**Hand-over note: visit to an aerial photography studio**

The studio photographs estates and buildings on 6 x 6 film, from places where no crane can stand. They want an octocopter camera drone: an eight-rotor aircraft that carries their camera and aims it. We expect to build 300 a year.

**The camera (given)**
- Twin-lens reflex, 1.1 kg, up to 100 mm wide, 105 mm deep and 135 mm high over knobs and hood.
- 1/4-20 tripod socket to ISO 1222. The picture is 40 degrees wide and 40 degrees high.
- Their shutter release has a three-pole servo plug and needs 6 V and a signal.

**The picture**
- Horizon held level while the aircraft banks up to 25 degrees either way, correcting at 50 degrees/s.
- Aim from 15 degrees above the horizon to straight down.
- With the camera level in hover, no part of the aircraft in the frame.
- Sharp negatives at 1/250 s.

**Flight**
- 0.12 h of hover per charge with the camera on, at 960 W, from 14.8 V lithium packs, which their chargers serve.
- Full thrust at least twice the weight.
- Take-off mass up to 6 kg.
- Up to 1,200 mm across the turning propellers and 450 mm high.

**Ground and weather**
- Outdoors, in dry weather. Electronics covered from above, and reached without tools.
- Touchdown at three times the aircraft's weight, with a drift load of one weight along the ground.
- Standing on a hard floor with the camera level, everything that carries the camera stays at least 10 mm clear.
- A broken arm must be changed on location, with the other seven left in place.

The designer's answer:

## What the brief comes to in newtons

I plan on 5.0 kg at take-off, which is 49 N, or 6.1 N per rotor in hover. Twice the weight means 12.3 N per rotor at full throttle. A touchdown puts 147 N down through the legs and 49 N along the ground. The camera weighs 11 N and has to turn about two axes. The aircraft itself turns to pan, so I leave out a third axis.

## Three choices that fix the layout

| Choice | Option | At the brief's limits | Result |
|---|---|---|---|
| Propeller | 10 inch | Ideal hover power rises by 11/10, so 960 W becomes 1,056 W and 0.11 h | Too short |
| | **11 inch, on a 400 mm radius** | Motors 306 mm apart, 26 mm between discs, 1,080 mm span | Taken |
| | 13 inch, same gap | 465 mm radius, 1,260 mm span | Too wide |
| Arm tube | 12 x 10 mm | Bends 4.8 mm under 14.4 N | 2.5 times as soft |
| | **16 x 14 mm** | Bends 1.9 mm | Taken |
| Roll axis | Shaft under the deck, 150 mm above the camera's middle | At 25 degrees the camera swings 63 mm aside, needs 0.68 N m and moves the aircraft's balance 14 mm | Upsets the aircraft |
| | **Arch round the camera** | Axis within 1 mm of the height of the level camera's middle | Taken |

The arm figures use 60 GPa and a free length of 317 mm beyond the outer clamp.

## Keeping the aircraft out of the picture

The legs are two flat arches across the aircraft, 4 mm thick, with an inner radius of 159.5 mm. The lens looks through the front one. Seen from the side, the front propellers lie about 33 degrees above the taking lens. The picture reaches 20 degrees up. The gimbal hangs 30 mm ahead of centre, and two battery packs behind it balance it.

## Lift and battery

Two 5 Ah packs hold 148 Wh. Using 80% gives 118 Wh / 960 W = 0.123 h. Each motor then takes 120 W. At about 75% efficiency and 105 turns/s (660 rad/s), that is 0.14 N m, against 0.17 N m lasting. I estimate 14.4 N per rotor at full throttle, 115 N in all. Eight motors at 20 A draw 160 A, or 80 A through each 90 A battery connector. If hover really takes 960 W, though, that current lifts only 1.8 times the weight, since power grows as thrust to the power 1.5. Twice the weight then takes 960 x 2^1.5 / 14.8 = 183 A, or 23 A per motor. The supply is laid out for 200 A for seconds, the motors stand 25 A for 60 s, and the connectors 120 A at their peak.

## An arm that comes out alone

Two round plates, 20 mm apart, grip each arm in moulded clamps at radii of 40 and 80 mm. A pip on the inner clamps sits in an open slot at the tube's root. With the dome off and the arm's three plugs pulled, slacken four screws from above, with a spanner on the two outer nuts below, and the tube slides straight out. The slot's end sets the new arm's length, and its flanks keep the motor upright. The inner screws run into nuts fixed in the lower plate, and the key reaches them through holes in the power board.

## Turning the camera

**Roll.** The arch's edges run between eight flanged bearings. A 24-tooth pinion drives a sector of a 264-tooth wheel, 11 to 1. The servo's 0.88 N m gives 0.88 x 11 x 0.85 = 8.2 N m at stall, and a third of that, 2.7 N m, for long. The level camera sits 8 mm off the axis and asks for 0.09 N m, or about 0.2 N m when it looks straight down in a bank; I allow 0.5 N m with the arch's own parts. Speed is 660 / 11 = 60 degrees/s unloaded, and about 56 under that load.

**Tilt.** A toothed belt from 16 to 80 teeth gives 3.7 N m at stall and 1.2 N m lasting. The camera's middle lies 29 mm from this axis: 1.1 x 9.81 x 0.029 = 0.31 N m. A rubber buffer in a slot of the large pulley stops the cradle just past each end of its range. A stalled servo presses on it with 3.7 / 0.0215 = 172 N, so it stands on an M4 screw of class 12.9.

**Shake.** Four silicone grommets carry the gimbal. I estimate a bounce at 57 Hz, so 1 / ((105/57)² - 1) = 0.42 of the rotors' shake passes, and slightly more with their damping. Softer ones would bring the camera's sway, which I estimate at 13 Hz, closer to the attitude control.

## Landing

Each foot takes 37 N. That bends the leg's crown by 37 x 116.5 mm = 4.3 N m, or about 5.5 MPa on its 34.5 x 4 mm section. Drift puts 12 N on each foot across the sheet. At the lower slot 17 mm of width is left, 112 mm above the skid, which gives about 30 MPa. Nearer the rails this load also twists the sheet, so a drifting touchdown has to be tested.

## Pieces and processes at 300 a year

| Pieces | Material | Process, and what it asks |
|---|---|---|
| Hub plates, motor discs, legs, gimbal plate, battery tray | Laminate; stock is carbon twill in epoxy, 60 GPa or more | Routed: flat outlines, rounded inner corners |
| Arms, rails, skids | The same, as roll-wrapped tube | Sawn; arms also milled |
| Clamps, saddles, tube plugs, propellers | PA6-GF30 | Injection moulded, 1,200 to 4,800 of each a year: draft, even walls |
| Dome and receiver cover; dome ring | PETG; PC | Thermoformed; routed |
| Gear brackets, pivot and carriage blocks, servo frame | Aluminium 6061-T6 | Milled from plate |
| Arch plates | Aluminium 6061-T6 | Routed, then anodised; their edges are the rollers' track |
| Carriage plates, tray; cheeks | 6061-T6; 5052-H32 | Laser-cut; cheeks also bent |
| Rack posts, bracket tie, spacers, roller axles; propeller adapters; tilt axles | 6061-T6; 7075-T6; stainless 303 | Turned; adapters and tilt axles also milled |
| Roll rack | Phenolic laminate | Routed, hobbed |
| Pinion, tilt pulley, hangers, rail sleeves and dome posts | Acetal | Hobbed, milled, routed, turned |

Motors, speed controllers, servos, bearings, belt, connectors, grommets and buffers are bought.

## Leads across moving joints

Battery leads rise through rubber-edged holes to the power board. Each motor's three leads run inside its arm and end in plugs under the dome. The tilt and shutter leads loop over a leg spacer, which gives them slack for the roll. The shutter lead ends in a three-pole socket on the camera tray, fed at 6 V.

## Building and servicing

Motors go on their arms first, then the arms between the plates on a flat jig. The arch is built with its cradle, enclosed by its carriage and hung on the rails. Legs follow, then the rotor frame, boards and leads. The dome goes on with a 5 degree twist and comes off when turned back. Camera, propellers and batteries come last.

The servos and the tilt potentiometer have closed cases of their own. Two more electronic parts lie outside the dome. The servo regulator reaches 115 mm from the centre, and a round dome ring would leave its last 25 mm bare. The ring therefore has a peak that reaches 118 mm and goes on over the regulator. The radio receiver sits on the rear leg, too far out for that, and has its own cover under a hook-and-loop strap. The strap passes through the leg's upper slot and is bonded to the leg's back, so it stays there when the cover is off.

## Check against the brief

| Target | Verdict |
|---|---|
| Camera 1.1 kg, its size and socket | Met; 175 mm between cheeks, screw stands 4.5 mm proud |
| Shutter plug | Met: three-pole socket with 6 V and a signal |
| Roll 25 degrees, 50 degrees/s | Met: 28 degrees, about 56 degrees/s |
| Aim 15 up to 90 down | Met: 20 up, 90 down |
| Clear frame, camera level | Met: 33 against 20 degrees |
| Sharp at 1/250 s | To be tested |
| 0.12 h at 960 W, 14.8 V | 0.123 h by calculation; draw and the usable 80% of the charge to be tested |
| Thrust twice the weight | 1.8 to 2.3 estimated at 20 A per motor; to be tested at 23 A |
| 6 kg | Met by estimate: 5.0 kg; to be weighed |
| 1,200 x 450 mm | Met: 1,080 x 398 mm |
| Touchdown | To be tested |
| 10 mm ground clearance | Met with this camera: 16 mm; only 6 mm if the tray is set to its lowest for another, so the cheeks' slots must end 4 mm lower |
| Arm changed alone | Met: four screws and three plugs, the other seven arms stay clamped |
| Electronics covered, no tools | Met: the boards are under a dome that comes off by hand, and the servo regulator is under the hub and the peak of the dome's ring; the radio receiver's cover is held by a hook-and-loop strap |

Trade-offs I accept, except the two marked open:
- On the ground the tray bar touches at about 11 degrees of roll. Only the flight board's parking command prevents that, and not with the power off. Open: the arch needs a pin that locks it level on the ground, which isn't in the model yet.
- With the camera raised 15 degrees, propellers enter the top of the frame.
- Gear play is 0.2 mm at the rack, or 0.09 degrees of roll.
- There is no main fuse, because one that opened would stop the rotors in the air. The battery leads rely on clips and rubber edges. A short in them could start a fire. A fuse on each pack would stop the rotors too, since both packs feed a short in either one's leads and both fuses would open. Open: the leads need a second, abrasion-proof sleeve, not modelled so far, and the studio has still to be asked whether it will fly without a fuse.
- The motors' supply current disturbs the compass by an estimated 2.4 degrees in hover, before correction.

design.py (build123d, millimetres) builds the pieces and their assembly, and ends with product, the parts list, where each made piece names the folder of its shop programs. Its other words: bodies: what moves as one, the first standing still; joins: how the copies of a body hold; joints: a tree, each at 0 in the pose drawn; stops: copies that meet at the end of a range; couples: gears, screws, belts and cables; cables: drawn only; order: each copy with the way it comes from, and how far; show: about six seconds of the product at work; yearly: how many are made in a year; spec: the ratings, loads, sizes and flows of such a product; drives: what moves each axis; tools: tool points with their payload; balances: it walks, flies, swims or balances. Part 1 of 4:

FILE: design.py
"""Octocopter camera drone: eight rotors on carbon arms, crescent legs and a two-axis servo gimbal."""

import math

from build123d import *


LAMINATE_STOCK = "carbon twill in epoxy, 60 GPa or more"  # what the frame's sheet and roll-wrapped tube are bought as
LAMINATE = "phenolic laminate"
M3, M3_CORE, M3_CLEAR = 3, 2.5, 3.3
M25, M25_CORE, M25_CLEAR = 2.5, 2.05, 2.8
M4, M4_CORE = 4, 3.3
BLOCK_TAP, SPACER_TAP, AXLE_TAP, TAP_RUN_OUT = 7, 9, 10, 1.5  # depths of blind threads
SHEET = 2  # plates of carbon and of aluminium

# Hub and arms
ARMS = 8
ARM_ANGLES = [(k + 0.5) * 360 / ARMS for k in range(ARMS)]
ARM_Z = 293.5
MOTOR_R = 400
TUBE_D, TUBE_BORE, TUBE_START, TUBE_LENGTH = 16, 14, 36, 380
PLUG_LENGTH, PLUG_BORE, PLUG_LIP, PLUG_LIP_D, GLUE_GAP = 48, 11.4, 1.5, 15.5, 0.15
HUB_D, HUB_GAP = 180, 20
HUB_HOLE, LOWER_HOLE, DRIVER_HOLE = 35, 44, 7
HUB_BOTTOM, HUB_TOP = ARM_Z - HUB_GAP / 2 - SHEET, ARM_Z + HUB_GAP / 2 + SHEET
CLAMP_RS = (40, 80)  # the inner ring
CLAMP_LENGTH, CLAMP_WIDTH, CLAMP_PITCH, CLAMP_SLIT = 28, 6, 22, 0.6
CLAMP_POCKET, CLAMP_POCKET_PITCH = 2.8, 13
PEG_D, PEG_H, PEG_HOLE, PEG_PITCH = 2.3, 1.5, 2.5, 6  # two pegs locate each clamp half on its plate
PIP_D, PIP_H, PIP_HOLE = 2.8, 0.9, 3  # locate the tube and keep its motor upright
PRESS_NUT, PRESS_NUT_HOLE, KEY_HOLE = (5.5, 1.5), 4.2, 4  # the inner clamps' nuts are fast in the lower plate, and a key reaches their screws through the power board
WIRE_HOLE_R, WIRE_HOLE = 26.5, 11  # a grommet for each arm's leads
HUB_WINDOW_R, HUB_WINDOW_D = 60, 16
DRAFT, CORE_DRAFT = 1, 0.6

# Motor mount, from the arm's axis
MOUNT_D, MOUNT_PITCH, MOUNT_WALL, MOUNT_BOSS = 39, 31, 2, 6.6
SADDLE_UP, SADDLE_DOWN = 11.5, 10
SADDLE_LAND, CHEEK_UP, CHEEK_DOWN = 9.2, 7.5, 5.5
DISC_T, DISC_HOLE = 4, 9
HEAD_SLOT, HEAD_SLOT_FROM, HEAD_SUNK = 5.6, 13.9, 2.2  # no key passes the motor's can: a slot holds each hexagon head 0.2 under the motor's seat, and the nuts are turned from below
MOTOR_Z = ARM_Z + SADDLE_UP + DISC_T
MOTOR_CROSS = (19, 25)  # the M3 holes of a 2814-class motor
MOTOR_HOLES = [(MOTOR_CROSS[k % 2] / 2 * math.cos(math.radians(45 + 90 * k)), MOTOR_CROSS[k % 2] / 2 * math.sin(math.radians(45 + 90 * k))) for k in range(4)]

# Motor, from its foot
CAN_D, CAN_BORE, CAN_FROM, CAN_TO = 33, 30.6, 8, 27.5
FOOT_D, MOTOR_H, CROWN_D = 29, 32.5, 21
FOOT_VENT, FOOT_VENT_R = (10, 4), 12
VENT_SHAFT = (8, 3)  # from each notch up to the windings
STATOR_D, STATOR_FROM, STATOR_TO, STATOR_TEETH, MAGNETS = 26.4, 11.5, 23.5, 12, 14
PILOT_DEPTH = 4  # the shaft's end in the adapter
SHAFT_D, BEARING_TUBE_D, MOTOR_BEARING = 4, 11, (4, 9, 4)
MOTOR_BEARING_ZS = (0.5, 21)
LEAD_Z, LOOP_X, LOOP_Z = 2.4, 17.6, 2.4
LOOP_R = (SADDLE_UP + DISC_T + LEAD_Z - LOOP_Z) / 2
PHASE_D, PHASE_PITCH = 2.5, 2.7

# Propeller and adapter
ADAPTER_D, ADAPTER_H, ADAPTER_SEAT, ADAPTER_SCREW_R, ADAPTER_CLEAR, SCALLOP_D = 19.5, 6.5, 2, 7, 2.7, 6.4
STUD_D, STUD_LENGTH, STUD_THREAD = 5, 23.5, 15
PROP_HUB_D, PROP_HUB_H, PROP_BORE = 14, 8, 5.1
PROP_DOG, PROP_DOG_PLAY = 1.5, 0.3  # three dogs in the adapter's scallops carry the torque
BLADE_STEP, BLADE_LAND = 10, 0.8
# 11 x 4.7 inch. A row every BLADE_STEP: leading edge, trailing edge, blade angle, thickness, rise
# The root swells into the hub, and the blade rises just so far that its pull cancels the bending by its thrust.
BLADE = [(6.2, -6.2, 0, 6.6, 0), (6.4, -6.3, 13, 5.6, 0), (7.8, -7.1, 25, 4.4, 0), (10, -8.4, 28, 3.6, 0.3), (12, -10.2, 25, 3, 0.6), (13.2, -11.6, 21, 2.8, 0.9), (13.7, -12.4, 17.6, 2.6, 1.2),
         (13.6, -12.7, 15.2, 2.4, 1.5), (13.1, -12.5, 13.3, 2.2, 1.8), (12.2, -11.9, 11.9, 2.1, 2.1), (11, -11, 10.7, 2, 2.4), (9.5, -9.8, 9.8, 1.8, 2.7), (7.6, -8.3, 9, 1.6, 3),
         (5.1, -6.3, 8.3, 1.5, 3.3), (1.2, -3.4, 7.7, 1.3, 3.6)]
PROP_ANGLES = (115, 28, 40, 74, 134, 64, 118, 44)
WASHER_D, WASHER_H, WASHER_BORE, WASHER_TOP_D, WASHER_RIM = 17.5, 2.5, 5.2, 10, 0.8
ADAPTER_Z = MOTOR_Z + MOTOR_H
PROP_Z = ADAPTER_Z + ADAPTER_H

# Dome and boards
DOME_R, DOME_WALL, DOME_SUNK, DOME_FLANGE_D = 85, 1, 6, 181
DOME_STEP, DOME_STEP_ZS = 0.3, (35, 74)  # from the sphere's centre
RING_BORE, POST_R, POST_H = 150, 79, 12
POST_D, POST_NECK, POST_NECK_H, POST_HEAD, POST_HEAD_H, POST_TIP = 6, 3, 2.2, 5.4, 4, 2
BAYONET_TURN, BAYONET_SLOT, BAYONET_ENTRY = 5, 3.3, 6.4  # the dome twists off its posts
TONGUE_ANGLE, TONGUE_SLIT, DETENT, DETENT_R, DETENT_AHEAD = 9, 1, 0.4, 1.2, 1.5  # a sprung detent in each slot
PEAK_R, PEAK_END = 102, 16  # the ring's peak roofs the servo regulator, which stands out past the hub
POST_ANGLES = [8 + k * 360 / ARMS for k in range(ARMS)]
RING_Z = HUB_TOP + POST_H
BOARD_T, BOARD_SIDE, BOARD_CORNER, BOARD_HOLE = 1.6, 54, 4, 3.2
STACK_SQUARE, STACK_FOOT, STACK_STEP, STACK_TURN = 45, 10, 18, 45
STACK_STUD, POST_TAP = 8, 7  # threads of the standoffs
STACK_R = STACK_SQUARE / math.sqrt(2)
POWER_D, POWER_T, POWER_HOLE = 126, 2, 10
POWER_Z, POWER_TOP = HUB_TOP + STACK_FOOT, HUB_TOP + STACK_FOOT + POWER_T
FLIGHT_Z, NAV_Z, GPS_Z = (POWER_TOP + STACK_STEP + k * (BOARD_T + STACK_STEP) for k in range(3))
ESC_R, ESC_LENGTH, ESC_WIDTH, ESC_LIFT, ESC_T = 48, 28, 18, 1.5, 1.2
ESC_TABS, ESC_PINS, ESC_TAB, ESC_PIN, ESC_TAB_T = [(-16, 4.5), (-16, -4.5)], [(3, 10), (3, -10)], (8, 4), (2, 4), 0.5
BULLET_X, BULLET_PITCH, BULLET_D, BULLET_SLEEVE, BULLET_SOCKET, BULLET_H = 9, 5.6, 3.5, 4.8, 7, 4.5
BATTERY_PADS, BATTERY_HOLE, SUPPLY_D = [(7, 11), (-13, 0), (13, 0), (-7, 11)], 4, 5.5  # plus and minus of both packs, for 10 AWG; the left pair is crossed, so that the two loops' fields oppose
REGULATOR_PADS = [(-10, -8), (-6, -11)]
SOCKET_L, SOCKET_H, SOCKET_PITCH = 8, 5.5, 2
POWER_POLES, RECEIVER_POLES, GIMBAL_POLES, LINK_POLES = 6, 3, 5, 4  # each plug fills one socket only, and the 14.8 V plug enters no other
SOCKET_R, POWER_SOCKET_R = 22, 19
POWER_SOCKET_ANGLE = 315
FLIGHT_SOCKETS, NAV_SOCKETS, GPS_SOCKETS = (270, 90, 0, 180), (180, 270), (270,)
PATCH, PATCH_T, PATCH_FEED = 25, 4, 2
COMPASS = (-17.5, -17.5)  # on the top board, where the supply's level field is least: 0.9 uT in hover

# Landing gear
LEG_Y = 88.5
LEG_T = 4  # stiff enough for a landing with drift
LEG_OUTER = [(166, 2.5), (183, 90), (149, 199), (100, 247), (42, 272)]
LEG_CREST = (26, 268)
LEG_INNER_R, LEG_INNER_Z = 159.5, 74
LEG_EYE, LEG_EYE_D = (57, 246.5), 19
LEG_DROP = [((88, 228.5), 8.5), ((104, 217.5), 6.5), ((118, 202.5), 3.5)]
LEG_SLOTS = [((137, 178.5), (151.5, 156.5), 8), ((164.5, 125.5), (168.5, 111.5), 10)]
LEG_SLIT = (26, 2)
LEG_SPACERS, LEG_SPACER_D = [(128, 192), (159.5, 140.5)], 8
SKID_X, SKID_Z, SKID_D, SKID_BORE, SKID_LENGTH = 156, 6, 7, 5, 366
SKID_NOTCH_D, SKID_NOTCH_W = 9, 6
CAP_D, CAP_LENGTH, CAP_END, CAP_BORE = 12, 26, 4, 6.8
RAIL_X, RAIL_Z, RAIL_D, RAIL_BORE, RAIL_PLUG = 39.5, 263, 12, 10, 35
BRACKET_Y, BRACKET_T, BRACKET_RING, BRACKET_TOP, BRACKET_SCREW_X = 60, 8, 19, 66, 12
BRACKET_TRUSS, BRACKET_WINDOW, BRACKET_WINDOW_XS = 10, 5.5, (8.5, 16, 23.5)
TIE_RISE, TIE_D = 1, 6

# What hangs on the rails
HANGER_W, HANGER_T, HANGER_DROP, HANGER_EYE, HANGER_PITCH, HANGER_TAP = 30, 6, 11, 18, 23, 8
RAIL_GROMMET_D, GROMMET_LIP, GROMMET_GRIP, DAMPER_GRIP = 21, 1.5, 0.3, 0.6
DECK_TOP, GIMBAL_PLATE_T = RAIL_Z - HANGER_DROP, 3
DECK_Z, GIMBAL_DECK_Z = DECK_TOP - SHEET, DECK_TOP - GIMBAL_PLATE_T
FRONT_BAY = LEG_Y - BRACKET_Y - BRACKET_T / 2  # the rail between leg and bracket: a damper and two sleeves fill it
SLEEVE_H, SLEEVE_END_D, SLEEVE_BORE, SLEEVE_RIM = (FRONT_BAY - HANGER_T) / 2 - GROMMET_LIP, 15, 12.2, 1.5
GIMBAL_HANGER_YS, BATTERY_HANGER_YS = (FRONT_BAY / 2 - LEG_Y, 6), (27, 77)
BATTERY_Y, PACK, PAD_T = 52, (106, 33, 66), 5  # two packs on edge, side by side
BATTERY_TRAY, XT90_X, XT90_Y, XT90, XT90_PITCH = (158, 2 * PACK[1]), 70, 46, (11, 21.5, 21), 10.9
XT90_FLANGE, XT90_SCREWS, XT90_CUPS, XT90_MOUTH, XT90_GRIP = (16, 38, 2), 30, 5, 8, 10
SUPPLY_BEND, SUPPLY_CLIP_X, SUPPLY_CLIP = 3 * SUPPLY_D, 48, (12, 20)
SUPPLY_RUN = DECK_Z + SHEET + XT90_CUPS + SUPPLY_BEND
STRAP_X, STRAP_W, STRAP_T = 14, 16, 1
REGULATOR, REGULATOR_AT = (26, 40, 6), (69, -61)  # at the deck's edge; its height includes the tape
SUPPLY_INLET, SIGNAL_INLET, INLET_PITCH, INLET_H = (78, -75), (78, -59), 2.5, 10  # outside the hub's rim, between two arms
SERVO_PLUG, OUTLET_PITCH = (8, 11, 2.6), 8.5
OUTLET_XS = [REGULATOR_AT[0] + k * OUTLET_PITCH for k in (-1, 0, 1)]  # roll, tilt, shutter
LEAD_HOLE, LEAD_HOLE_D = (62, 2), 10
CLIP_SIDE, CLIP_EYE, HUB_CLIP, ARCH_CLIP, TRAY_CLIP = 10, 3.5, (-70, -3), (106.5, 85), (58, 7)
LOOM_CLIP_W, LOOM_PITCH, FEED_ANGLE, FEED_CLIP_R, DECK_CLIP = 14, OUTLET_PITCH / 2, -45, 75, (sum(OUTLET_XS[1:]) / 2, -14)
SHUTTER_SOCKET, SHUTTER_SOCKET_AT = (16, 10, 7), (16, 24)  # on the tray's tail, behind the camera
RECEIVER, RECEIVER_R, RECEIVER_ANGLE = (52, 13, 6), 160, 55.5
RECEIVER_COVER, RECEIVER_STRAP = (54.8, 15.8, 7), (12, 8)  # the strap's place and width; it passes the leg's upper slot

# Gimbal; angles count from the top of the arch toward +x
GIMBAL_Y = -30
ROLL_Z, TILT_Z = 93, 64
# The full ranges are for flight. Under 3 m of barometric height, in a fail-safe descent and when disarmed, the flight board parks both axes at 0, with the tray bar 16 above the skids' plane.
ROLL_RANGE, TILT_RANGE, BENCH_ROLL = [-28, 28], [-20, 90], 10  # the bench check, on a hard floor, moves one axis at a time
ARCH_OUT, ARCH_IN, ARCH_GAP, ARCH_FOOT, ARCH_TOE = 132, 101, 26, -58, 113
ARCH_SCREW_R, ARCH_SCREW_STEP, ARCH_INNER_SCREW_R, SPACER_D = 126, 20.5, 105.5, 6
RACK_POST_ANGLES = [k * ARCH_SCREW_STEP for k in range(-4, 4)]
INNER_SPACER_ANGLES = [k * ARCH_SCREW_STEP for k in (-3, -2, 2)]
SPARE_HOLES = [(ARCH_INNER_SCREW_R, 3 * ARCH_SCREW_STEP), (ARCH_INNER_SCREW_R, 4 * ARCH_SCREW_STEP), (ARCH_SCREW_R, 4 * ARCH_SCREW_STEP)]
ARCH_TRUSS = [[(122.5, 4), (110, 13), (122.5, 24)], [(106.5, 19), (121, 29), (107.5, 39.5)], [(122.5, 33.5), (122, 42.5), (112, 46.5)]]
ARCH_WINDOWS = [[(106.5, -9), (120.5, 0), (106.5, 9)], [(124, -45.5), (110, -56), (122, -77), (122.5, -61)], [(124, 45.5), (110, 56), (122.5, 69), (122.5, 58)]]
ARCH_END_WINDOWS = [[(-103.5, 37), (-122, 20), (-107, -4)], [(-111.5, -10), (-128, 1), (-111.5, -42)], [(112, -1), (128, -1), (112, -39)]]
MODULE, RACK_TEETH, PINION_TEETH, BACKLASH, RACK_W = 1, 264, 24, 0.1, 8
RACK_BACK, RACK_EYE, RACK_HOLE, RACK_POST_D, RACK_PLAY = 127, 11, 5.5, 7, 0.05
RACK_SHANK = (RACK_HOLE - RACK_PLAY, (ARCH_GAP + RACK_W) / 2)
RACK_GAPS = range(-64, 49)  # counted from the top of the arch
PINION_R = MODULE * (RACK_TEETH + PINION_TEETH) / 2
PINION_FACE, PINION_HUB_D, PINION_HUB = 10, 12, 8
ROLLER, ROLLER_FLANGE_D, ROLLER_FLANGE, ROLLER_PLAY = (5, 10, 4), 11.6, 0.8, 0.2
ROLLERS = [(ARCH_IN - ROLLER[1] / 2, s * 18) for s in (-1, 1)] + [(ARCH_OUT + ROLLER[1] / 2, s * 26) for s in (-1, 1)]
AXLE_HALF = ARCH_GAP / 2 + SHEET + ROLLER_PLAY + ROLLER_FLANGE - ROLLER[2]
AXLE_D, AXLE_PIN_HOLE, BUSH_D, BUSH_H, BUSH_BORE, INNER_RING_D = 6, 2, 8, 3, 5.05, 6.2
AXLE_JOURNAL = (ROLLER[0] - 0.02, ROLLER[2] + BUSH_H - 0.3)  # it ends short of the plate, so that the screw clamps ring and bush
CARRIAGE_HALF = AXLE_HALF + ROLLER[2] + BUSH_H
CARRIAGE = [(36, 86), (58, 99), (70, 119), (70, 153)]
CARRIAGE_SWEEP, CARRIAGE_HOLES, CARRIAGE_HOLE_D = (29, 2.5), [(-38, 91), (38, 91), (0, 128)], 2.5  # half width and rise of its lower edge
CARRIAGE_WINDOWS = [[(-31, 103), (0, 125), (31, 103)], [(43, 99), (59, 106), (42, 128), (17, 128)]]
BLOCK_X, BLOCK_W, BLOCK_H, BLOCK_SCREW_DROP, BLOCK_SCREW_Y = 64, 8, 14, 9, 7
GIMBAL_PLATE = (166, -82, 13)
RAIL_SLOT, RAIL_SLOT_END = 15, -52  # room for bracket and sleeves when the dampers give
BUFFER_D, BUFFER_BORE, BUFFER_H = 7, 3.1, 6  # the roll stops, and the steel sleeves that their screws clamp
TILT_BUFFER_D, TILT_BUFFER_BORE, TILT_BUFFER_H = 8, 4.1, 9  # the tilt stop, on an M4 cap screw of class 12.9

# Low-profile standard servo: 40.4 x 20 case, 48 x 10 holes, 25-tooth spline; from the top face of its tabs
SERVO, SERVO_SHAFT, SERVO_TOP, SERVO_TAB, SERVO_TAB_T = (40.4, 20, 26), 10, 7.5, 7, 2.5
SERVO_MID, SERVO_END = SERVO[0] / 2 - SERVO_SHAFT, SERVO[0] - SERVO_SHAFT
SERVO_BOOT, SERVO_BOOT_Z, LEAD_NOTCH = (3, 4.6, 4), -15, (5, 5)  # the lead's strain relief, and its way through the servo frame
SERVO_HOLES = [(SERVO_MID + a * 24, b * 5) for a in (-1, 1) for b in (-1, 1)]
SPLINE_D, SPLINE_ROOT, SPLINE_TEETH, SPLINE_H, SPLINE_PLAY = 5.9, 5.4, 25, 4.5, 0.04
SPLINE_SEAT, CHIP_GROOVE_D, CHIP_GROOVE = 4, 6.2, 0.7
HUB_SEAT = SERVO_TOP + SPLINE_H - SPLINE_SEAT

# Tilt drive: HTD 3M
BELT_PITCH, BELT_W, BELT_T, BELT_CENTRES, PITCH_LINE = 3, 9, 1.2, 54, 0.38
BIG_TEETH, SMALL_TEETH, GROOVE_D, GROOVE_DEPTH = 80, 16, 1.9, 1.2
BIG_R, SMALL_R = (n * BELT_PITCH / (2 * math.pi) - PITCH_LINE for n in (BIG_TEETH, SMALL_TEETH))
PULLEY_T, PULLEY_FACE, PULLEY_BOSS, PULLEY_SCREWS, PULLEY_WINDOW_D, PULLEY_WINDOW_R = 12, 10, 30, 20, 14, 24.5
PULLEY_WINDOW_ANGLES = [35 + 45 * k for k in range(5)]
STOP_R, STOP_SLOT = 21.5, TILT_BUFFER_D + 0.6  # the tilt buffer runs in a slot of the pulley, and meets its ends a degree past the range
PULLEY_DOG = 1.5  # two dogs carry the torque into the cheek's slot
TILT_SERVO_X, TILT_SERVO_Z = 109, TILT_Z + BELT_CENTRES
FRAME_T, FRAME_LENGTH, FRAME_SCREW_X, FRAME_SCREW_ZS, FRAME_SLOT = 10, 56, 117, (126, 98), 9
PIVOT_T, PIVOT_FROM, PIVOT_TO, PIVOT_SCREW_ZS = 10, -26, 13, (-21, 9)
TILT_BEARING, PIVOT_SHOULDER_D = (6, 13, 5), 10.5
BEARING_SEAT, JOURNAL_D = TILT_BEARING[1] - 0.01, TILT_BEARING[0] + 0.005  # N7 and k5
COLLAR_D, COLLAR_H, SHOULDER_D, SPIGOT_D, SPIGOT_H, TAIL_D, TAIL_FLAT, TAIL_H = 15, 5.5, 8, 5, 1.8, 4, 3.5, 11
DOWEL, DOWEL_R, DOWEL_SEAT, DOWEL_HOLE = (2, 8), 5.3, 1.99, 1.97  # keys the potentiometer's axle to the pulley, pressed into both
POT, POT_SCREWS = (16, 5), [(-4, -13), (4, -13)]

# Cradle and camera
TRAY_Z, TRAY_DEPTH, TRAY_TAIL, TRAY_TAIL_HALF, TRAY_TAIL_ROOT = 24, 64, 42, 44, 80
CRADLE_LEFT, CRADLE_RIGHT = -(ARCH_IN - COLLAR_H), ARCH_IN - COLLAR_H - PULLEY_T
TRAY_X, TRAY_W = (CRADLE_LEFT + CRADLE_RIGHT) / 2, CRADLE_RIGHT - CRADLE_LEFT
TRAY_SLOT_W, TRAY_SLOT_X, TRAY_SLOT_LENGTH, TRAY_ROWS, TRAY_ROW_PITCH, TRAY_ROW_Y = 6.5, 61, 31, 5, 10.5, 1.5
TRAY_HOLE_XS, TRAY_HOLE_ROWS = (23, 34), 2
TRIPOD_SLOT = (-14, 62)  # for a 1/4-20 UNC tripod screw
TRIPOD_D, TRIPOD_SCREW, TRIPOD_SOCKET = 6.35, 8, 5.5  # ISO 1222: the screw stands 4.5 proud
CHEEK_H, CHEEK_NOSE, CHEEK_FOOT, CHEEK_BEND, CHEEK_SLOT, CHEEK_SLOT_W = 66, 8, 12, 2, (21, 58), 5.2
FOOT_SCREW_X, FOOT_SCREW_Y = 8.5, 27.5
BAR, BAR_LENGTH = 8, 172
CAMERA_X, CAMERA_Y, CAMERA_PAD, CAMERA_PAD_T = -8, -20, (42, 42), 1.5
CAMERA_Z = TRAY_Z + SHEET + CAMERA_PAD_T
CAMERA_BODY, CAMERA_FRONT, LENS_ZS, LENS_FRONT, BEZEL_D = (75, 68, 124), -32, (38.5, 78.5), -50, 37
KNOB_AT, KNOB_D, KNOB_NECK, KNOB_H, KNOB_FLUTES = (-12, 66), 31, (25, 6), 9, 24

UP = (Align.CENTER, Align.CENTER, Align.MIN)
DOWN = (Align.CENTER, Align.CENTER, Align.MAX)


def polar(r, angle):
    return r * math.cos(math.radians(angle)), r * math.sin(math.radians(angle))


def on_arch(r, angle):
    return polar(r, 90 - angle)


def both(points):
    return [(s * x, y) for x, y in points for s in (-1, 1)]


def window(points, corner):
    with BuildSketch(mode=Mode.PRIVATE) as sketch:
        area = sum(a[0] * b[1] - b[0] * a[1] for a, b in zip(points, points[1:] + points[:1]))
        Polygon(*(points if area > 0 else points[::-1]), align=None)
        fillet(sketch.vertices(), corner)
    return sketch.sketch


def flipped(points):
    return [(-x, y) for x, y in points]


def band(a, ra, b, rb):
    """Two circles and the straight flanks between them."""
    way = math.degrees(math.atan2(b[1] - a[1], b[0] - a[0]))
    spread = math.degrees(math.acos((ra - rb) / math.dist(a, b)))
    rim = lambda c, r, turn: Vector(c) + Vector(polar(r, way + turn))
    with BuildSketch(mode=Mode.PRIVATE) as sketch:
        with BuildLine():
            ThreePointArc(rim(a, ra, spread), rim(a, ra, 180), rim(a, ra, -spread))
            Line(rim(a, ra, -spread), rim(b, rb, -spread))
            ThreePointArc(rim(b, rb, -spread), rim(b, rb, 0), rim(b, rb, spread))
            Line(rim(b, rb, spread), rim(a, ra, spread))
        make_face()
    return sketch.sketch


def turned(profile):
    """A half section (radius, z) to revolve about z."""
    with BuildSketch(Plane.XZ, mode=Mode.PRIVATE) as sketch:
        Polygon(*profile, align=None)
    return sketch.sketch


def tapped(depth):
    """The room of a blind M3 hole, down from z = 0."""
    with BuildPart(mode=Mode.PRIVATE) as hole:
        Cylinder(M3 / 2, depth, align=DOWN)
        Cylinder(M3_CORE / 2, depth + TAP_RUN_OUT, align=DOWN)
    return hole.part


def facing(point, way):
    return Plane(origin=point, z_dir=way).location


ROOT_HOLES, CLAMP_HOLES = ([(Rot(0, 0, a) * Pos(r, s * CLAMP_PITCH / 2)).position for a in ARM_ANGLES for s in (-1, 1)] for r in CLAMP_RS)
PEG_HOLES = [(Rot(0, 0, a) * Pos(r, s * PEG_PITCH / 2)).position for a in ARM_ANGLES for r in CLAMP_RS for s in (-1, 1)]
ROOT_PIP, MOUNT_PIP = (r - TUBE_START for r in (CLAMP_RS[0], MOTOR_R))
BRACKET_HOLES = both([(BRACKET_SCREW_X, -BRACKET_Y), (BRACKET_SCREW_X, BRACKET_Y)])
STACK_HOLES = [polar(STACK_R, STACK_TURN + 45 + 90 * k) for k in range(4)]
WIRE_HOLES = [polar(WIRE_HOLE_R, a) for a in ARM_ANGLES]
XT90_HOLES = both([(XT90_X, XT90_Y + s * XT90_SCREWS / 2) for s in (-1, 1)])
POST_HOLES = [polar(POST_R, a) for a in POST_ANGLES]
ADAPTER_HOLES = [polar(ADAPTER_SCREW_R, 120 * k) for k in range(3)]
ARCH_HOLES = [on_arch(ARCH_SCREW_R, a) for a in RACK_POST_ANGLES] + [on_arch(ARCH_INNER_SCREW_R, a) for a in INNER_SPACER_ANGLES]
PIVOT_HOLES = both([(ARCH_IN + PIVOT_T / 2, TILT_Z - ROLL_Z + z) for z in PIVOT_SCREW_ZS])
FRAME_HOLES = [(FRAME_SCREW_X, z - ROLL_Z) for z in FRAME_SCREW_ZS]
BLOCK_HOLES = both([(BLOCK_X, GIMBAL_DECK_Z - BLOCK_SCREW_DROP - ROLL_Z)])
ROLL_SERVO_HOLES = [(x, PINION_R + z) for x, z in SERVO_HOLES]
FOOT_HOLES = both([(TRAY_W / 2 - FOOT_SCREW_X, s * FOOT_SCREW_Y) for s in (-1, 1)])


def hanger_holes(ys):
    return [(x + s * HANGER_PITCH / 2, y) for y in ys for x in (-RAIL_X, RAIL_X) for s in (-1, 1)]


# ---------------------------------------------------------------- rotor frame

def make_lower_plate():
    with BuildPart() as plate:
        with BuildSketch():
            Circle(HUB_D / 2)
            Circle(LOWER_HOLE / 2, mode=Mode.SUBTRACT)
            with Locations(*both([polar(HUB_WINDOW_R, -45)])):
                Circle(HUB_WINDOW_D / 2, mode=Mode.SUBTRACT)
            with Locations(*CLAMP_HOLES, *BRACKET_HOLES):
                Circle(M3_CLEAR / 2, mode=Mode.SUBTRACT)
            with Locations(*ROOT_HOLES):
                Circle(PRESS_NUT_HOLE / 2, mode=Mode.SUBTRACT)
            with Locations(*PEG_HOLES):
                Circle(PEG_HOLE / 2, mode=Mode.SUBTRACT)
        extrude(amount=SHEET)
    return plate.part


def make_upper_plate():
    with BuildPart() as plate:
        with BuildSketch():
            Circle(HUB_D / 2)
            Circle(HUB_HOLE / 2, mode=Mode.SUBTRACT)
            with Locations(*WIRE_HOLES):
                Circle(WIRE_HOLE / 2, mode=Mode.SUBTRACT)
            with PolarLocations(HUB_WINDOW_R, 4, start_angle=45):
                Circle(HUB_WINDOW_D / 2, mode=Mode.SUBTRACT)
            with Locations(*BRACKET_HOLES):  # the driver's way to the gear screws
                Circle(DRIVER_HOLE / 2, mode=Mode.SUBTRACT)
            with Locations(*ROOT_HOLES, *CLAMP_HOLES, *STACK_HOLES, *POST_HOLES):
                Circle(M3_CLEAR / 2, mode=Mode.SUBTRACT)
            with Locations(*PEG_HOLES):
                Circle(PEG_HOLE / 2, mode=Mode.SUBTRACT)
        extrude(amount=SHEET)
    return plate.part


def clamp_cores():
    """The pins of the two screw holes, and the pockets that keep the wall even."""
    with BuildPart(mode=Mode.PRIVATE) as cores:
        with GridLocations(0, CLAMP_PITCH, 1, 2):
            Cone(M3_CLEAR / 2 + HUB_GAP / 2 * math.tan(math.radians(CORE_DRAFT)), M3_CLEAR / 2, HUB_GAP / 2, align=UP)
        with GridLocations(0, CLAMP_POCKET_PITCH, 1, 2):
            Cone(CLAMP_POCKET / 2, CLAMP_POCKET / 2 - 0.1, CLAMP_POCKET, align=UP)
    return cores.part


def make_arm_clamp():
    """One half; it stands on its plate, and the slit between two halves lets the screws squeeze the tube."""
    with BuildPart() as clamp:
        with BuildSketch():
            RectangleRounded(CLAMP_WIDTH, CLAMP_LENGTH, 1.5)
        extrude(amount=(HUB_GAP - CLAMP_SLIT) / 2, taper=DRAFT)
        with Locations((0, 0, HUB_GAP / 2)):
            Cylinder(TUBE_D / 2, 2 * CLAMP_WIDTH, rotation=(0, 90, 0), mode=Mode.SUBTRACT)
        add(clamp_cores(), mode=Mode.SUBTRACT)
        with GridLocations(0, PEG_PITCH, 1, 2):
            Cone(PEG_D / 2 - 0.3, PEG_D / 2, PEG_H, align=DOWN)
    return clamp.part


def make_root_clamp():
    """The inner clamp carries the pip: here the tube is hardly bent, so its slot costs little strength."""
    with BuildPart() as clamp:
        add(make_arm_clamp())
        Cylinder(PIP_D / 2, (HUB_GAP - TUBE_D) / 2 + PIP_H, align=UP)
    return clamp.part


def tube(d, bore, length):
    with BuildPart() as piece:
        with BuildSketch():
            Circle(d / 2)
            Circle(bore / 2, mode=Mode.SUBTRACT)
        extrude(amount=length)
    return piece.part


def make_arm_tube():
    """The slot at its root is open: with the arm's own four screws slack, the tube slides off the pips and out of the hub."""
    with BuildPart() as arm:
        add(tube(TUBE_D, TUBE_BORE, TUBE_LENGTH))
        with BuildSketch(Plane.YZ):
            SlotCenterToCenter(2 * ROOT_PIP, PIP_HOLE, rotation=90)
            with Locations((0, MOUNT_PIP)):
                Circle(PIP_HOLE / 2)
        extrude(amount=TUBE_D, both=True, mode=Mode.SUBTRACT)
    return arm.part


def plug_core():
    r, length = PLUG_BORE / 2, PLUG_LENGTH + PLUG_LIP
    with BuildPart(mode=Mode.PRIVATE) as core:
        revolve(turned([(0, -PLUG_LIP), (r + 0.5, -PLUG_LIP), (r, 0.5 - PLUG_LIP), (r - length * math.tan(math.radians(CORE_DRAFT)), PLUG_LENGTH), (0, PLUG_LENGTH)]), Axis.Z)
    return core.part


def make_tube_plug():
    """Bonded in: it backs the tube under its clamps, and keeps the wires off the carbon's edge. Two flats on its lip are set in line with the tube's slot, and pass the pips."""
    r = (TUBE_BORE - GLUE_GAP) / 2
    with BuildPart() as plug:
        revolve(turned([(0, -PLUG_LIP), (PLUG_LIP_D / 2, -PLUG_LIP), (PLUG_LIP_D / 2, 0), (r, 0), (r, PLUG_LENGTH - 0.5), (r - 0.5, PLUG_LENGTH), (0, PLUG_LENGTH)]), Axis.Z)
        with PolarLocations(r, 2):
            Box(PLUG_LIP_D, PLUG_LIP_D, PLUG_LIP, align=(Align.MIN, Align.CENTER, Align.MAX), mode=Mode.SUBTRACT)
        add(plug_core(), mode=Mode.SUBTRACT)
    return plug.part


def saddle_room(height, cheek):
    """The core of a saddle: it leaves an even skin on the seat and cheeks, and a boss round each screw."""
    rise = (cheek - CLAMP_SLIT / 2) / (MOUNT_D / 2 - SADDLE_LAND)
    skin = CLAMP_SLIT / 2 + MOUNT_WALL * math.hypot(1, rise)
    with BuildPart(mode=Mode.PRIVATE) as room:
        with BuildSketch(Plane.XY.offset(height)):
            Circle(MOUNT_D / 2 - MOUNT_WALL)
        extrude(amount=-height, taper=DRAFT)
        with BuildSketch(Plane.YZ):
            Polygon((-MOUNT_D / 2, -1), (MOUNT_D / 2, -1), (MOUNT_D / 2, cheek - CLAMP_SLIT / 2 + skin), (SADDLE_LAND + 2, skin + 2 * rise), (0, skin + 2 * rise),
                    (-SADDLE_LAND - 2, skin + 2 * rise), (-MOUNT_D / 2, cheek - CLAMP_SLIT / 2 + skin), align=None)
            Circle(TUBE_D / 2 + MOUNT_WALL)
        extrude(amount=MOUNT_D, both=True, mode=Mode.SUBTRACT)
        with BuildSketch(Plane.XY.offset(height)):
            with GridLocations(0, MOUNT_PITCH + 4, 1, 2):
                SlotCenterToCenter(4, MOUNT_BOSS, rotation=90)
        extrude(amount=-height, taper=-DRAFT, mode=Mode.SUBTRACT)
    return room.part


def saddle(height, cheek):
    """Half a motor mount, from the tube's axis up to its flat face. Its lock nuts are tightened to 0.15 N m over their drag."""
    with BuildPart() as half:
        with BuildSketch(Plane.XY.offset(height)):
            Circle(MOUNT_D / 2)
        extrude(amount=CLAMP_SLIT / 2 - height, taper=DRAFT)
        with BuildSketch(Plane.YZ):
            Circle(TUBE_D / 2)
            relief = [(SADDLE_LAND, -1), (MOUNT_D / 2 + 1, -1), (MOUNT_D / 2 + 1, cheek), (MOUNT_D / 2, cheek), (SADDLE_LAND, CLAMP_SLIT / 2)]
            Polygon(*relief, align=None)
            Polygon(*flipped(relief)[::-1], align=None)
        extrude(amount=MOUNT_D, both=True, mode=Mode.SUBTRACT)
        add(saddle_room(height, cheek), mode=Mode.SUBTRACT)
        with Locations((0, 0, TUBE_D / 2 - PIP_H)):
            Cylinder(PIP_D / 2, 2 * PIP_H, align=UP)
        with GridLocations(0, MOUNT_PITCH, 1, 2):
            Cylinder(M3_CLEAR / 2, height, align=UP, mode=Mode.SUBTRACT)
    return half.part


def make_upper_saddle():
    return saddle(SADDLE_UP, CHEEK_UP)


def make_lower_saddle():
    return saddle(SADDLE_DOWN, CHEEK_DOWN)


def make_motor_disc():
    with BuildPart() as disc:
        with BuildSketch():
            Circle(MOUNT_D / 2)
            Circle(DISC_HOLE / 2, mode=Mode.SUBTRACT)
            with Locations(*MOTOR_HOLES, (0, MOUNT_PITCH / 2), (0, -MOUNT_PITCH / 2)):
                Circle(M3_CLEAR / 2, mode=Mode.SUBTRACT)
        extrude(amount=DISC_T)
        with BuildSketch(Plane.XY.offset(DISC_T)):
            with PolarLocations(MOUNT_D / 2, 2, start_angle=90):
                SlotCenterToCenter(MOUNT_D - 2 * HEAD_SLOT_FROM, HEAD_SLOT)
        extrude(amount=-HEAD_SUNK, mode=Mode.SUBTRACT)
    return disc.part


def make_motor_base():
    """Cooling air enters by two notches in its foot, and rises through the windings to the bell's slots."""
    seat, (low, high), width = MOTOR_BEARING[1] / 2, MOTOR_BEARING_ZS, MOTOR_BEARING[2]
    with BuildPart() as base:
        revolve(turned([(seat, 0), (FOOT_D / 2, 0), (CAN_D / 2 - 0.3, CAN_FROM - 2), (CAN_D / 2 - 0.3, CAN_FROM - 0.4), (CAN_BORE / 2 - 1, CAN_FROM - 0.4), (CAN_BORE / 2 - 2, 6),
                        (BEARING_TUBE_D / 2 + 1, 6), (BEARING_TUBE_D / 2 + 1, STATOR_FROM), (BEARING_TUBE_D / 2, STATOR_FROM), (BEARING_TUBE_D / 2, high + width), (seat, high + width),
                        (seat, high), (seat - 1, high), (seat - 1, low + width), (seat, low + width)]), Axis.Z)
        for way in (-1, 1):
            with BuildSketch(Plane.XZ.offset(way * FOOT_VENT_R)):
                RectangleRounded(FOOT_VENT[0], 2 * FOOT_VENT[1], 2)
            extrude(amount=way * CAN_D / 2, mode=Mode.SUBTRACT)
        with Locations((0, 0, FOOT_VENT[1] / 4)), GridLocations(0, 2 * FOOT_VENT_R, 1, 2):
            Box(*VENT_SHAFT, CAN_FROM, align=UP, mode=Mode.SUBTRACT)
        with Locations((FOOT_D / 2, 0, LEAD_Z)):
            Box(10, 10, 3.6, mode=Mode.SUBTRACT)
        with Locations((FOOT_D / 2 - 3.5, 0, LEAD_Z)):
            Box(3, 8, CAN_FROM, align=UP, mode=Mode.SUBTRACT)
        with Locations(*MOTOR_HOLES):
            Cylinder(M3 / 2, CAN_FROM, align=UP, mode=Mode.SUBTRACT)
    return base.part


def make_motor_stator():
    with BuildPart() as stator:
        with BuildSketch(Plane.XY.offset(STATOR_FROM)):
            Circle(STATOR_D / 2)
            Circle(STATOR_D / 2 - 1, mode=Mode.SUBTRACT)
            with PolarLocations(STATOR_D / 2, STATOR_TEETH, start_angle=180 / STATOR_TEETH):
                Rectangle(4, 1.6, mode=Mode.SUBTRACT)
            with PolarLocations(STATOR_D / 2 - 3.5, STATOR_TEETH):
                Rectangle(6, 1.8)
            Circle(BEARING_TUBE_D / 2 + 1.6)
            Circle(BEARING_TUBE_D / 2, mode=Mode.SUBTRACT)
        extrude(amount=STATOR_TO - STATOR_FROM)
        with Locations((0, 0, (STATOR_FROM + STATOR_TO) / 2)), PolarLocations(STATOR_D / 2 - 3.3, STATOR_TEETH):
            Box(4, 3.9, STATOR_TO - STATOR_FROM + 4)
    return stator.part


def make_motor_bell():
    with BuildPart() as bell:
        revolve(turned([(CAN_BORE / 2, CAN_FROM), (CAN_D / 2, CAN_FROM), (CAN_D / 2, CAN_TO - 1.8), (CAN_D / 2 - 0.3, CAN_TO - 1.6), (CAN_D / 2, CAN_TO - 1.4), (CAN_D / 2, CAN_TO),
                        (CROWN_D / 2, MOTOR_H), (SHAFT_D / 2, MOTOR_H), (SHAFT_D / 2, MOTOR_BEARING_ZS[1] + MOTOR_BEARING[2] + 0.1), (SHAFT_D / 2 + 0.7, MOTOR_BEARING_ZS[1] + MOTOR_BEARING[2] + 0.1),
                        (SHAFT_D / 2 + 2, CAN_TO), (CAN_BORE / 2 - 2, CAN_TO), (CAN_BORE / 2, CAN_TO - 1.5)]), Axis.Z)
        with Locations((0, 0, STATOR_FROM - 0.5)), PolarLocations(STATOR_D / 2 + 1.3, MAGNETS):
            Box(2, 4.6, STATOR_TO - STATOR_FROM + 1, align=UP)
        with BuildSketch(Plane.XY.offset(CAN_TO - 1)):
            with PolarLocations(CROWN_D / 2 + 1.8, 3):
                SlotOverall(9, 3.6, rotation=90)
        extrude(amount=MOTOR_H, mode=Mode.SUBTRACT)
        with Locations(*[(x, y, MOTOR_H) for x, y in ADAPTER_HOLES]):
            Cylinder(M25 / 2, 6, align=DOWN, mode=Mode.SUBTRACT)
    return bell.part


def make_motor_shaft():
    """With its circlip under the lower bearing; its top end centres the adapter."""
    with BuildPart() as shaft:
        with Locations((0, 0, -1.8)):
            Cylinder(SHAFT_D / 2, MOTOR_H + 4.3, align=UP)
        with Locations((0, 0, MOTOR_BEARING_ZS[0])):
            Cylinder(3.2, 0.6, align=DOWN)
    return shaft.part


def make_motor_bearing():
    """Shielded ball bearing 684, drawn as one ring"""
    return tube(MOTOR_BEARING[1], MOTOR_BEARING[0] + 0.04, MOTOR_BEARING[2])


def make_lead_sleeve():
    """Heat-shrink round the three motor leads, from the motor's foot into the tube."""
    with BuildPart() as sleeve:
        with BuildLine(Plane.XZ) as path:
            Line((FOOT_D / 2 - 1, 2 * LOOP_R), (LOOP_X, 2 * LOOP_R))
            ThreePointArc((LOOP_X, 2 * LOOP_R), (LOOP_X + LOOP_R, LOOP_R), (LOOP_X, 0))
        with BuildSketch(Plane.YZ.offset(FOOT_D / 2 - 1)):
            with Locations((0, 2 * LOOP_R)):
                SlotOverall(10, 3.6)
                SlotOverall(9.2, 2.8, mode=Mode.SUBTRACT)
        sweep(path=path.line)
    return sleeve.part


def make_propeller_adapter():
    r, stud, top = ADAPTER_D / 2, STUD_D / 2, ADAPTER_H + STUD_LENGTH
    with BuildPart() as adapter:
        revolve(turned([(SHAFT_D / 2 + 0.3, 0), (r - 0.3, 0), (r, 0.3), (r, ADAPTER_H - 0.3), (r - 0.3, ADAPTER_H), (stud, ADAPTER_H), (stud, top - 0.5), (stud - 0.5, top), (0, top),
                        (0, PILOT_DEPTH), (SHAFT_D / 2, PILOT_DEPTH), (SHAFT_D / 2, 0.3)]), Axis.Z)
        with BuildSketch(Plane.XY.offset(ADAPTER_SEAT)):
            with PolarLocations(ADAPTER_SCREW_R + 2, 3):
                SlotCenterToCenter(4, SCALLOP_D)
        extrude(amount=ADAPTER_H, mode=Mode.SUBTRACT)
        with Locations(*ADAPTER_HOLES):
            Cylinder(ADAPTER_CLEAR / 2, ADAPTER_H, align=UP, mode=Mode.SUBTRACT)
    return adapter.part


def make_propeller_washer():
    with BuildPart() as washer:
        revolve(turned([(WASHER_BORE / 2, 0), (WASHER_D / 2, 0), (WASHER_D / 2, WASHER_RIM), (WASHER_TOP_D / 2, WASHER_H), (WASHER_BORE / 2, WASHER_H)]), Axis.Z)
    return washer.part


def blade_stations(hand):
    """From tip to tip: x, the two edges as (y, z) with the lower y first, the thickness, and the side of the leading edge. hand 1 turns anticlockwise."""
    rows = []
    for k in range(1 - len(BLADE), len(BLADE)):
        lead, trail, angle, thick, rise = BLADE[abs(k)]
        side = hand * (1 if k > 0 else -1)
        edges = [(side * y, PROP_HUB_H / 2 + rise + y * math.tan(math.radians(angle))) for y in (lead, trail)]
        rows.append((k * BLADE_STEP, *sorted(edges), thick, side * min(abs(k) / 2, 1)))
    return rows


def aerofoil(x, left, right, thick, nose):
    """A flat-bottomed section, thickest toward the leading edge, with a land on both edges."""
    point = lambda f, up: Vector(x, left[0] + f * (right[0] - left[0]), left[1] + f * (right[1] - left[1]) + up)
    swell = lambda f: 4 * f * (1 - f) * (1 + 0.6 * nose * (2 * f - 1)) * (thick - BLADE_LAND)
    share = 0.5 + 0.35 * abs(nose)
    steps = [k / 4 for k in range(5)]
    back = [point(f, BLADE_LAND / 2 + share * swell(f)) for f in steps]
    belly = [point(f, -BLADE_LAND / 2 - (1 - share) * swell(f)) for f in steps[::-1]]
    return Face(Wire([Edge.make_spline(back, parameters=steps), Edge.make_line(back[-1], belly[0]), Edge.make_spline(belly, parameters=steps), Edge.make_line(belly[-1], back[0])]))


def propeller(hand):
    r, waist = PROP_HUB_D / 2, PROP_HUB_H / 2 * math.tan(math.radians(DRAFT))
    with BuildPart() as prop:
        loft([aerofoil(*row) for row in blade_stations(hand)])
        revolve(turned([(0, 0), (r - waist, 0), (r, PROP_HUB_H / 2), (r - waist, PROP_HUB_H), (0, PROP_HUB_H)]), Axis.Z)
        with BuildSketch():
            with Locations(*ADAPTER_HOLES):
                Circle((SCALLOP_D - PROP_DOG_PLAY) / 2)
            Circle(r - 0.5, mode=Mode.INTERSECT)
        extrude(amount=-PROP_DOG, taper=3 * DRAFT)
        Cylinder(PROP_BORE / 2, PROP_HUB_H, align=UP, mode=Mode.SUBTRACT)
    return prop.part


def make_right_propeller():
    return propeller(1)


def make_left_propeller():
    return propeller(-1)


# ---------------------------------------------------------------- dome and electrics

def dome_body(inset):
    """The dome and its flange as one solid, inset by a wall for the hollow."""
    with BuildPart(mode=Mode.PRIVATE) as body:
        with BuildSketch(Plane.XZ) as half:
            with Locations((0, -DOME_SUNK)):
                Circle(DOME_R - inset)
                for k, z in enumerate(DOME_STEP_ZS, 1):
                    with Locations((0, z * (1 - inset / DOME_R))):
                        Rectangle(2 * DOME_R, DOME_R, align=(Align.CENTER, Align.MIN), mode=Mode.SUBTRACT)
                    Circle(DOME_R - inset - k * DOME_STEP)
            with Locations((0, DOME_WALL - inset)):
                Rectangle(2 * DOME_FLANGE_D, 2 * DOME_R, align=(Align.CENTER, Align.MAX))
            with Locations((0, -5)):
                Rectangle(DOME_FLANGE_D / 2 + 30 * inset, 2 * DOME_R, align=(Align.MIN, Align.MIN), mode=Mode.INTERSECT)
            fillet([v for v in half.vertices() if abs(v.Y - DOME_WALL + inset) < 0.01 and v.X < DOME_R + 1], 1.5 + inset)
        revolve(axis=Axis.Z)
    return body.part


def make_dome():
    with BuildPart() as dome:
        add(dome_body(0))
        add(dome_body(DOME_WALL), mode=Mode.SUBTRACT)
    return dome.part


def arc_slot(r, start, end, width):
    """A slot about the origin, between two angles."""
    with BuildSketch(mode=Mode.PRIVATE) as sketch:
        with BuildLine(mode=Mode.PRIVATE):
            track = CenterArc((0, 0), r, start, end - start)
        SlotArc(track, width)
    return sketch.sketch


def make_dome_ring():
    """Drops over the heads of the posts, and a short turn takes their necks past a detent on a sprung tongue. Its peak covers the servo regulator."""
    with BuildPart() as ring:
        with BuildSketch():
            add(band((0, 0), DOME_FLANGE_D / 2, polar(PEAK_R, FEED_ANGLE), PEAK_END))
            Circle(RING_BORE / 2, mode=Mode.SUBTRACT)
            with PolarLocations(0, ARMS, start_angle=POST_ANGLES[0]):
                add(arc_slot(POST_R, 0, BAYONET_TURN, BAYONET_SLOT), mode=Mode.SUBTRACT)
                add(arc_slot(POST_R - (BAYONET_SLOT - TONGUE_SLIT) / 2, -TONGUE_ANGLE, 0, TONGUE_SLIT), mode=Mode.SUBTRACT)
                with Locations((POST_R - POST_NECK / 2 + DETENT - DETENT_R, DETENT_AHEAD)):
                    Circle(DETENT_R)
            with PolarLocations(RING_BORE / 2, ARMS, start_angle=POST_ANGLES[0] + BAYONET_TURN):
                SlotCenterToCenter(2 * POST_R - RING_BORE, BAYONET_ENTRY, mode=Mode.SUBTRACT)
        extrude(amount=SHEET)
    return ring.part


def make_dome_post():
    neck, top = POST_H + POST_NECK_H, POST_H + POST_NECK_H + POST_HEAD_H
    with BuildPart() as post:
        revolve(turned([(0, 0), (POST_D / 2, 0), (POST_D / 2, POST_H), (POST_NECK / 2, POST_H), (POST_NECK / 2, neck), (POST_HEAD / 2, neck), (POST_HEAD / 2, neck + 1), (POST_TIP / 2, top), (0, top)]), Axis.Z)
        with Locations(Rot(180, 0, 0)):
            add(tapped(POST_TAP), mode=Mode.SUBTRACT)
    return post.part

def standoff(height, stud, round_d=0):
    """M3, tapped at z = 0, with a stud on top."""
    with BuildPart() as post:
        with BuildSketch():
            Circle(round_d / 2) if round_d else RegularPolygon(5.5 / 2, 6, major_radius=False)
        extrude(amount=height)
        Cylinder(M3 / 2, height + stud, align=UP)
        Cylinder(M3 / 2, POST_TAP, align=UP, mode=Mode.SUBTRACT)
    return post.part


def make_power_board():
    with BuildPart() as board:
        with BuildSketch():
            Circle(POWER_D / 2)
            Circle(POWER_HOLE / 2, mode=Mode.SUBTRACT)
            for x, y in BRACKET_HOLES:  # the driver's way to the gear screws
                SlotCenterPoint((x, y + math.copysign(DRIVER_HOLE, y)), (x, y), DRIVER_HOLE, mode=Mode.SUBTRACT)
            with Locations(*ROOT_HOLES):
                Circle(KEY_HOLE / 2, mode=Mode.SUBTRACT)
            with Locations(*BATTERY_PADS):
                Circle(BATTERY_HOLE / 2, mode=Mode.SUBTRACT)
            with Locations(*STACK_HOLES):
                Circle(BOARD_HOLE / 2, mode=Mode.SUBTRACT)
        extrude(amount=POWER_T)
    return board.part


def stack_board():
    with BuildPart() as board:
        with BuildSketch():
            RectangleRounded(BOARD_SIDE, BOARD_SIDE, BOARD_CORNER)
            with GridLocations(STACK_SQUARE, STACK_SQUARE, 2, 2):
                Circle(BOARD_HOLE / 2, mode=Mode.SUBTRACT)
        extrude(amount=BOARD_T)
    return board.part


def make_flight_board():
    return stack_board()


def make_navigation_board():
    return stack_board()


def make_satellite_board():
    return stack_board()


def make_speed_controller():
    """Its two supply tabs and two bus tabs stand out where an iron reaches them; a foot backs the three motor sockets."""
    top = ESC_LIFT + ESC_T
    with BuildPart() as esc:
        with Locations(*ESC_TABS):
            Box(*ESC_TAB, ESC_TAB_T, align=UP)
        with Locations(*ESC_PINS):
            Box(*ESC_PIN, ESC_TAB_T, align=UP)
        with BuildSketch():
            with Locations(*ESC_TABS):
                Rectangle(*ESC_TAB)
            with Locations(*ESC_PINS):
                Rectangle(*ESC_PIN)
            with Locations((BULLET_X, 0)):
                Rectangle(4, 2 * BULLET_PITCH)
            Rectangle(ESC_LENGTH, ESC_WIDTH, mode=Mode.INTERSECT)
        extrude(amount=ESC_LIFT)
        with Locations((0, 0, ESC_LIFT)):
            Box(ESC_LENGTH, ESC_WIDTH, ESC_T, align=UP)
        with Locations((0.5, 0, top)), GridLocations(5.6, 5.8, 2, 3):
            Box(4.8, 4.8, 1, align=UP)
        with Locations((-9.5, 0, top + 3.9)):
            Cylinder(4, 14, rotation=(90, 0, 0))
        with Locations((BULLET_X, 0, top)), GridLocations(0, BULLET_PITCH, 1, 3):
            Cylinder(BULLET_D / 2 + 0.5, BULLET_SOCKET, align=UP)
            Cylinder(BULLET_D / 2, BULLET_SOCKET, align=UP, mode=Mode.SUBTRACT)
    return esc.part


def make_bullet_plug():
    """On a motor's lead, in its heat-shrink; the sprung pin points down."""
    with BuildPart() as plug:
        Cylinder(BULLET_D / 2 + 0.02, BULLET_SOCKET - 1, align=DOWN)
        chamfer(plug.edges().sort_by(Axis.Z)[0], 0.6)
        Cylinder(BULLET_SLEEVE / 2, BULLET_H, align=UP)
    return plug.part


def header(poles):
    """A keyed side-entry socket; the leads leave toward +x. Its plug is drawn as part of it"""
    width = (poles + 2) * SOCKET_PITCH
    with BuildPart() as socket:
        Box(SOCKET_L, width, SOCKET_H, align=UP)
        with Locations((SOCKET_L / 2, 0, SOCKET_H / 2)):
            Box(4, width - 2.2, SOCKET_H - 1)
        with Locations((SOCKET_L / 2 - 2, 0, SOCKET_H)):
            Box(4, width - 8, 1, mode=Mode.SUBTRACT)
    return socket.part


def make_patch_antenna():
    with BuildPart() as patch:
        with BuildSketch():
            RectangleRounded(PATCH, PATCH, 2)
        extrude(amount=PATCH_T)
        with Locations((0, PATCH_FEED, PATCH_T)):
            Cylinder(1.2, 0.6, align=UP)
    return patch.part


def block(size, corner):
    with BuildPart() as piece:
        Box(*size, align=UP)
        fillet(piece.edges().filter_by(Axis.X), corner)
    return piece.part


def make_servo_regulator():
    """Two keyed JST XH inlets on top, at its outer edge; roll, tilt and shutter leave toward +y. The plugs are drawn as part of it"""
    with BuildPart() as regulator:
        add(block(REGULATOR, 1))
        for inlet, poles in ((SUPPLY_INLET, 2), (SIGNAL_INLET, GIMBAL_POLES)):
            with Locations(Pos(Vector(*inlet, REGULATOR[2]) - Vector(REGULATOR_AT)) * Rot(0, 0, -90)):
                Box((poles + 1) * INLET_PITCH, 5.8, INLET_H - 3, align=UP)
                Box(poles * INLET_PITCH + 0.7, 4, INLET_H, align=UP)
                with Locations((0, 2.9, 2)), GridLocations((poles - 1) * INLET_PITCH, 0, 2, 1):
                    Box(1, 1.6, INLET_H, align=UP, mode=Mode.SUBTRACT)
        with Locations((0, (REGULATOR[1] + SERVO_PLUG[1]) / 2, CLIP_EYE)), GridLocations(OUTLET_PITCH, 0, len(OUTLET_XS), 1):
            Box(*SERVO_PLUG)
    return regulator.part


def make_shutter_socket():
    """Takes the three-pole servo plug of the camera's release, from -x; its lead leaves at +x."""
    with BuildPart() as socket:
        add(block(SHUTTER_SOCKET, 1))
        with Locations((-SHUTTER_SOCKET[0] / 2, 0, CLIP_EYE)):
            Box(2 * SERVO_PLUG[1], SERVO_PLUG[0], SERVO_PLUG[2], mode=Mode.SUBTRACT)
    return socket.part


def make_battery_socket():
    """XT90 panel socket: its flange is screwed on the tray, its mouth points down."""
    with BuildPart() as socket:
        with BuildSketch():
            RectangleRounded(*XT90_FLANGE[:2], 4)
            with GridLocations(0, XT90_SCREWS, 1, 2):
                Circle(BOARD_HOLE / 2, mode=Mode.SUBTRACT)
        extrude(amount=XT90_FLANGE[2])
        with Locations((0, 0, XT90_CUPS)):
            Box(*XT90, align=DOWN)
        with Locations((0, 0, XT90_CUPS - XT90[2])):
            Box(XT90[0] - 2, XT90[1] - 2, XT90_MOUTH, align=UP, mode=Mode.SUBTRACT)
    return socket.part


def make_battery_plug():
    with BuildPart() as plug:
        Box(XT90[0], XT90[1], XT90_GRIP, align=DOWN)
        Box(XT90[0] - 1.96, XT90[1] - 1.96, XT90_MOUTH, align=UP)
    return plug.part


def cable_clip(base, eye, d, leads=1, pitch=0):
    """Its eyes grip leads that run along x."""
    with BuildPart() as clip:
        Box(*base, 1.2, align=UP)
        with BuildSketch(Plane.YZ):
            Rectangle((leads - 1) * pitch + d + 2.4, eye + d / 2 + 1, align=(Align.CENTER, Align.MIN))
            with Locations((0, eye)), GridLocations(pitch, 0, leads, 1):
                Circle(d / 2, mode=Mode.SUBTRACT)
                Rectangle(0.7 * d, eye, align=(Align.CENTER, Align.MIN), mode=Mode.SUBTRACT)
        extrude(amount=2.5, both=True)
    return clip.part


def loop(width, height, thick, length, corner):
    """A closed strap round a width x height section in y and z, along x."""
    with BuildPart() as strap:
        with BuildSketch(Plane.YZ):
            RectangleRounded(width + 2 * thick, height + 2 * thick, corner + thick)
            RectangleRounded(width, height, corner, mode=Mode.SUBTRACT)
        extrude(amount=length / 2, both=True)
    return strap.part


# ---------------------------------------------------------------- landing gear

def make_leg():
    foot = LEG_OUTER[0][1]
    heel = math.sqrt(LEG_INNER_R ** 2 - (LEG_INNER_Z - foot) ** 2)
    with BuildPart() as leg:
        with BuildSketch() as outline:
            with BuildLine():
                ThreePointArc(*LEG_OUTER[:3])
                ThreePointArc(*LEG_OUTER[2:])
                Polyline(LEG_OUTER[-1], LEG_CREST, (0, LEG_CREST[1]), (0, LEG_INNER_Z + LEG_INNER_R))
                ThreePointArc((0, LEG_INNER_Z + LEG_INNER_R), (LEG_INNER_R, LEG_INNER_Z), (heel, foot))
                Line((heel, foot), LEG_OUTER[0])
            make_face()
            fillet([v for v in outline.vertices() if v.Y > LEG_CREST[1] - 1 and v.X > 1], 15)
            fillet([v for v in outline.vertices() if v.Y < foot + 1], 1)
            with Locations(LEG_EYE):
                Circle(LEG_EYE_D / 2, mode=Mode.SUBTRACT)
            for (a, ra), (b, rb) in zip(LEG_DROP, LEG_DROP[1:]):
                add(band(a, ra, b, rb), mode=Mode.SUBTRACT)
            for a, b, width in LEG_SLOTS:
                add(band(a, width / 2, b, width / 2), mode=Mode.SUBTRACT)
            with Locations((SKID_X, SKID_Z)):
                Circle(SKID_NOTCH_D / 2, mode=Mode.SUBTRACT)
                Rectangle(SKID_NOTCH_W, SKID_Z, align=(Align.CENTER, Align.MAX), mode=Mode.SUBTRACT)
            with Locations(*LEG_SPACERS, (RAIL_X, RAIL_Z)):
                Circle(M3_CLEAR / 2, mode=Mode.SUBTRACT)
            mirror(about=Plane.YZ)
            with Locations((0, LEG_EYE[1])):
                SlotOverall(*LEG_SLIT, mode=Mode.SUBTRACT)
        extrude(amount=LEG_T)
    return leg.part


def spacer(d, length, ends=(None, None)):
    """A round bar about its middle, tapped M3 in both ends. ends: (diameter, length) of a journal at the top and at the bottom."""
    halves = []
    for journal in ends:
        r, shoulder = (journal[0] / 2, length / 2 - journal[1]) if journal else (d / 2, 0)
        halves.append([(0, length / 2), (r - 0.3, length / 2), (r, length / 2 - 0.3), *([(r, shoulder), (d / 2, shoulder)] if journal else [])])
    with BuildPart() as bar:
        revolve(turned([(r, -z) for r, z in halves[1]] + halves[0][::-1]), Axis.Z)
        with Locations(Pos(0, 0, length / 2), Pos(0, 0, -length / 2) * Rot(180, 0, 0)):
            add(tapped(SPACER_TAP), mode=Mode.SUBTRACT)
    return bar.part


def make_leg_spacer():
    return spacer(LEG_SPACER_D, 2 * LEG_Y)


def make_bracket_tie():
    return spacer(TIE_D, 2 * BRACKET_Y - BRACKET_T)


def make_rail():
    return tube(RAIL_D, RAIL_BORE, 2 * LEG_Y)


def make_rail_plug():
    """Bonded into the rail: it takes the leg's screw, and backs the tube under the bracket's set screw."""
    with BuildPart() as plug:
        Cylinder((RAIL_BORE - GLUE_GAP) / 2, RAIL_PLUG, align=DOWN)
        chamfer(plug.edges().filter_by(GeomType.CIRCLE), 0.3)
        add(tapped(SPACER_TAP), mode=Mode.SUBTRACT)
    return plug.part


def make_skid():
    return tube(SKID_D, SKID_BORE, SKID_LENGTH)
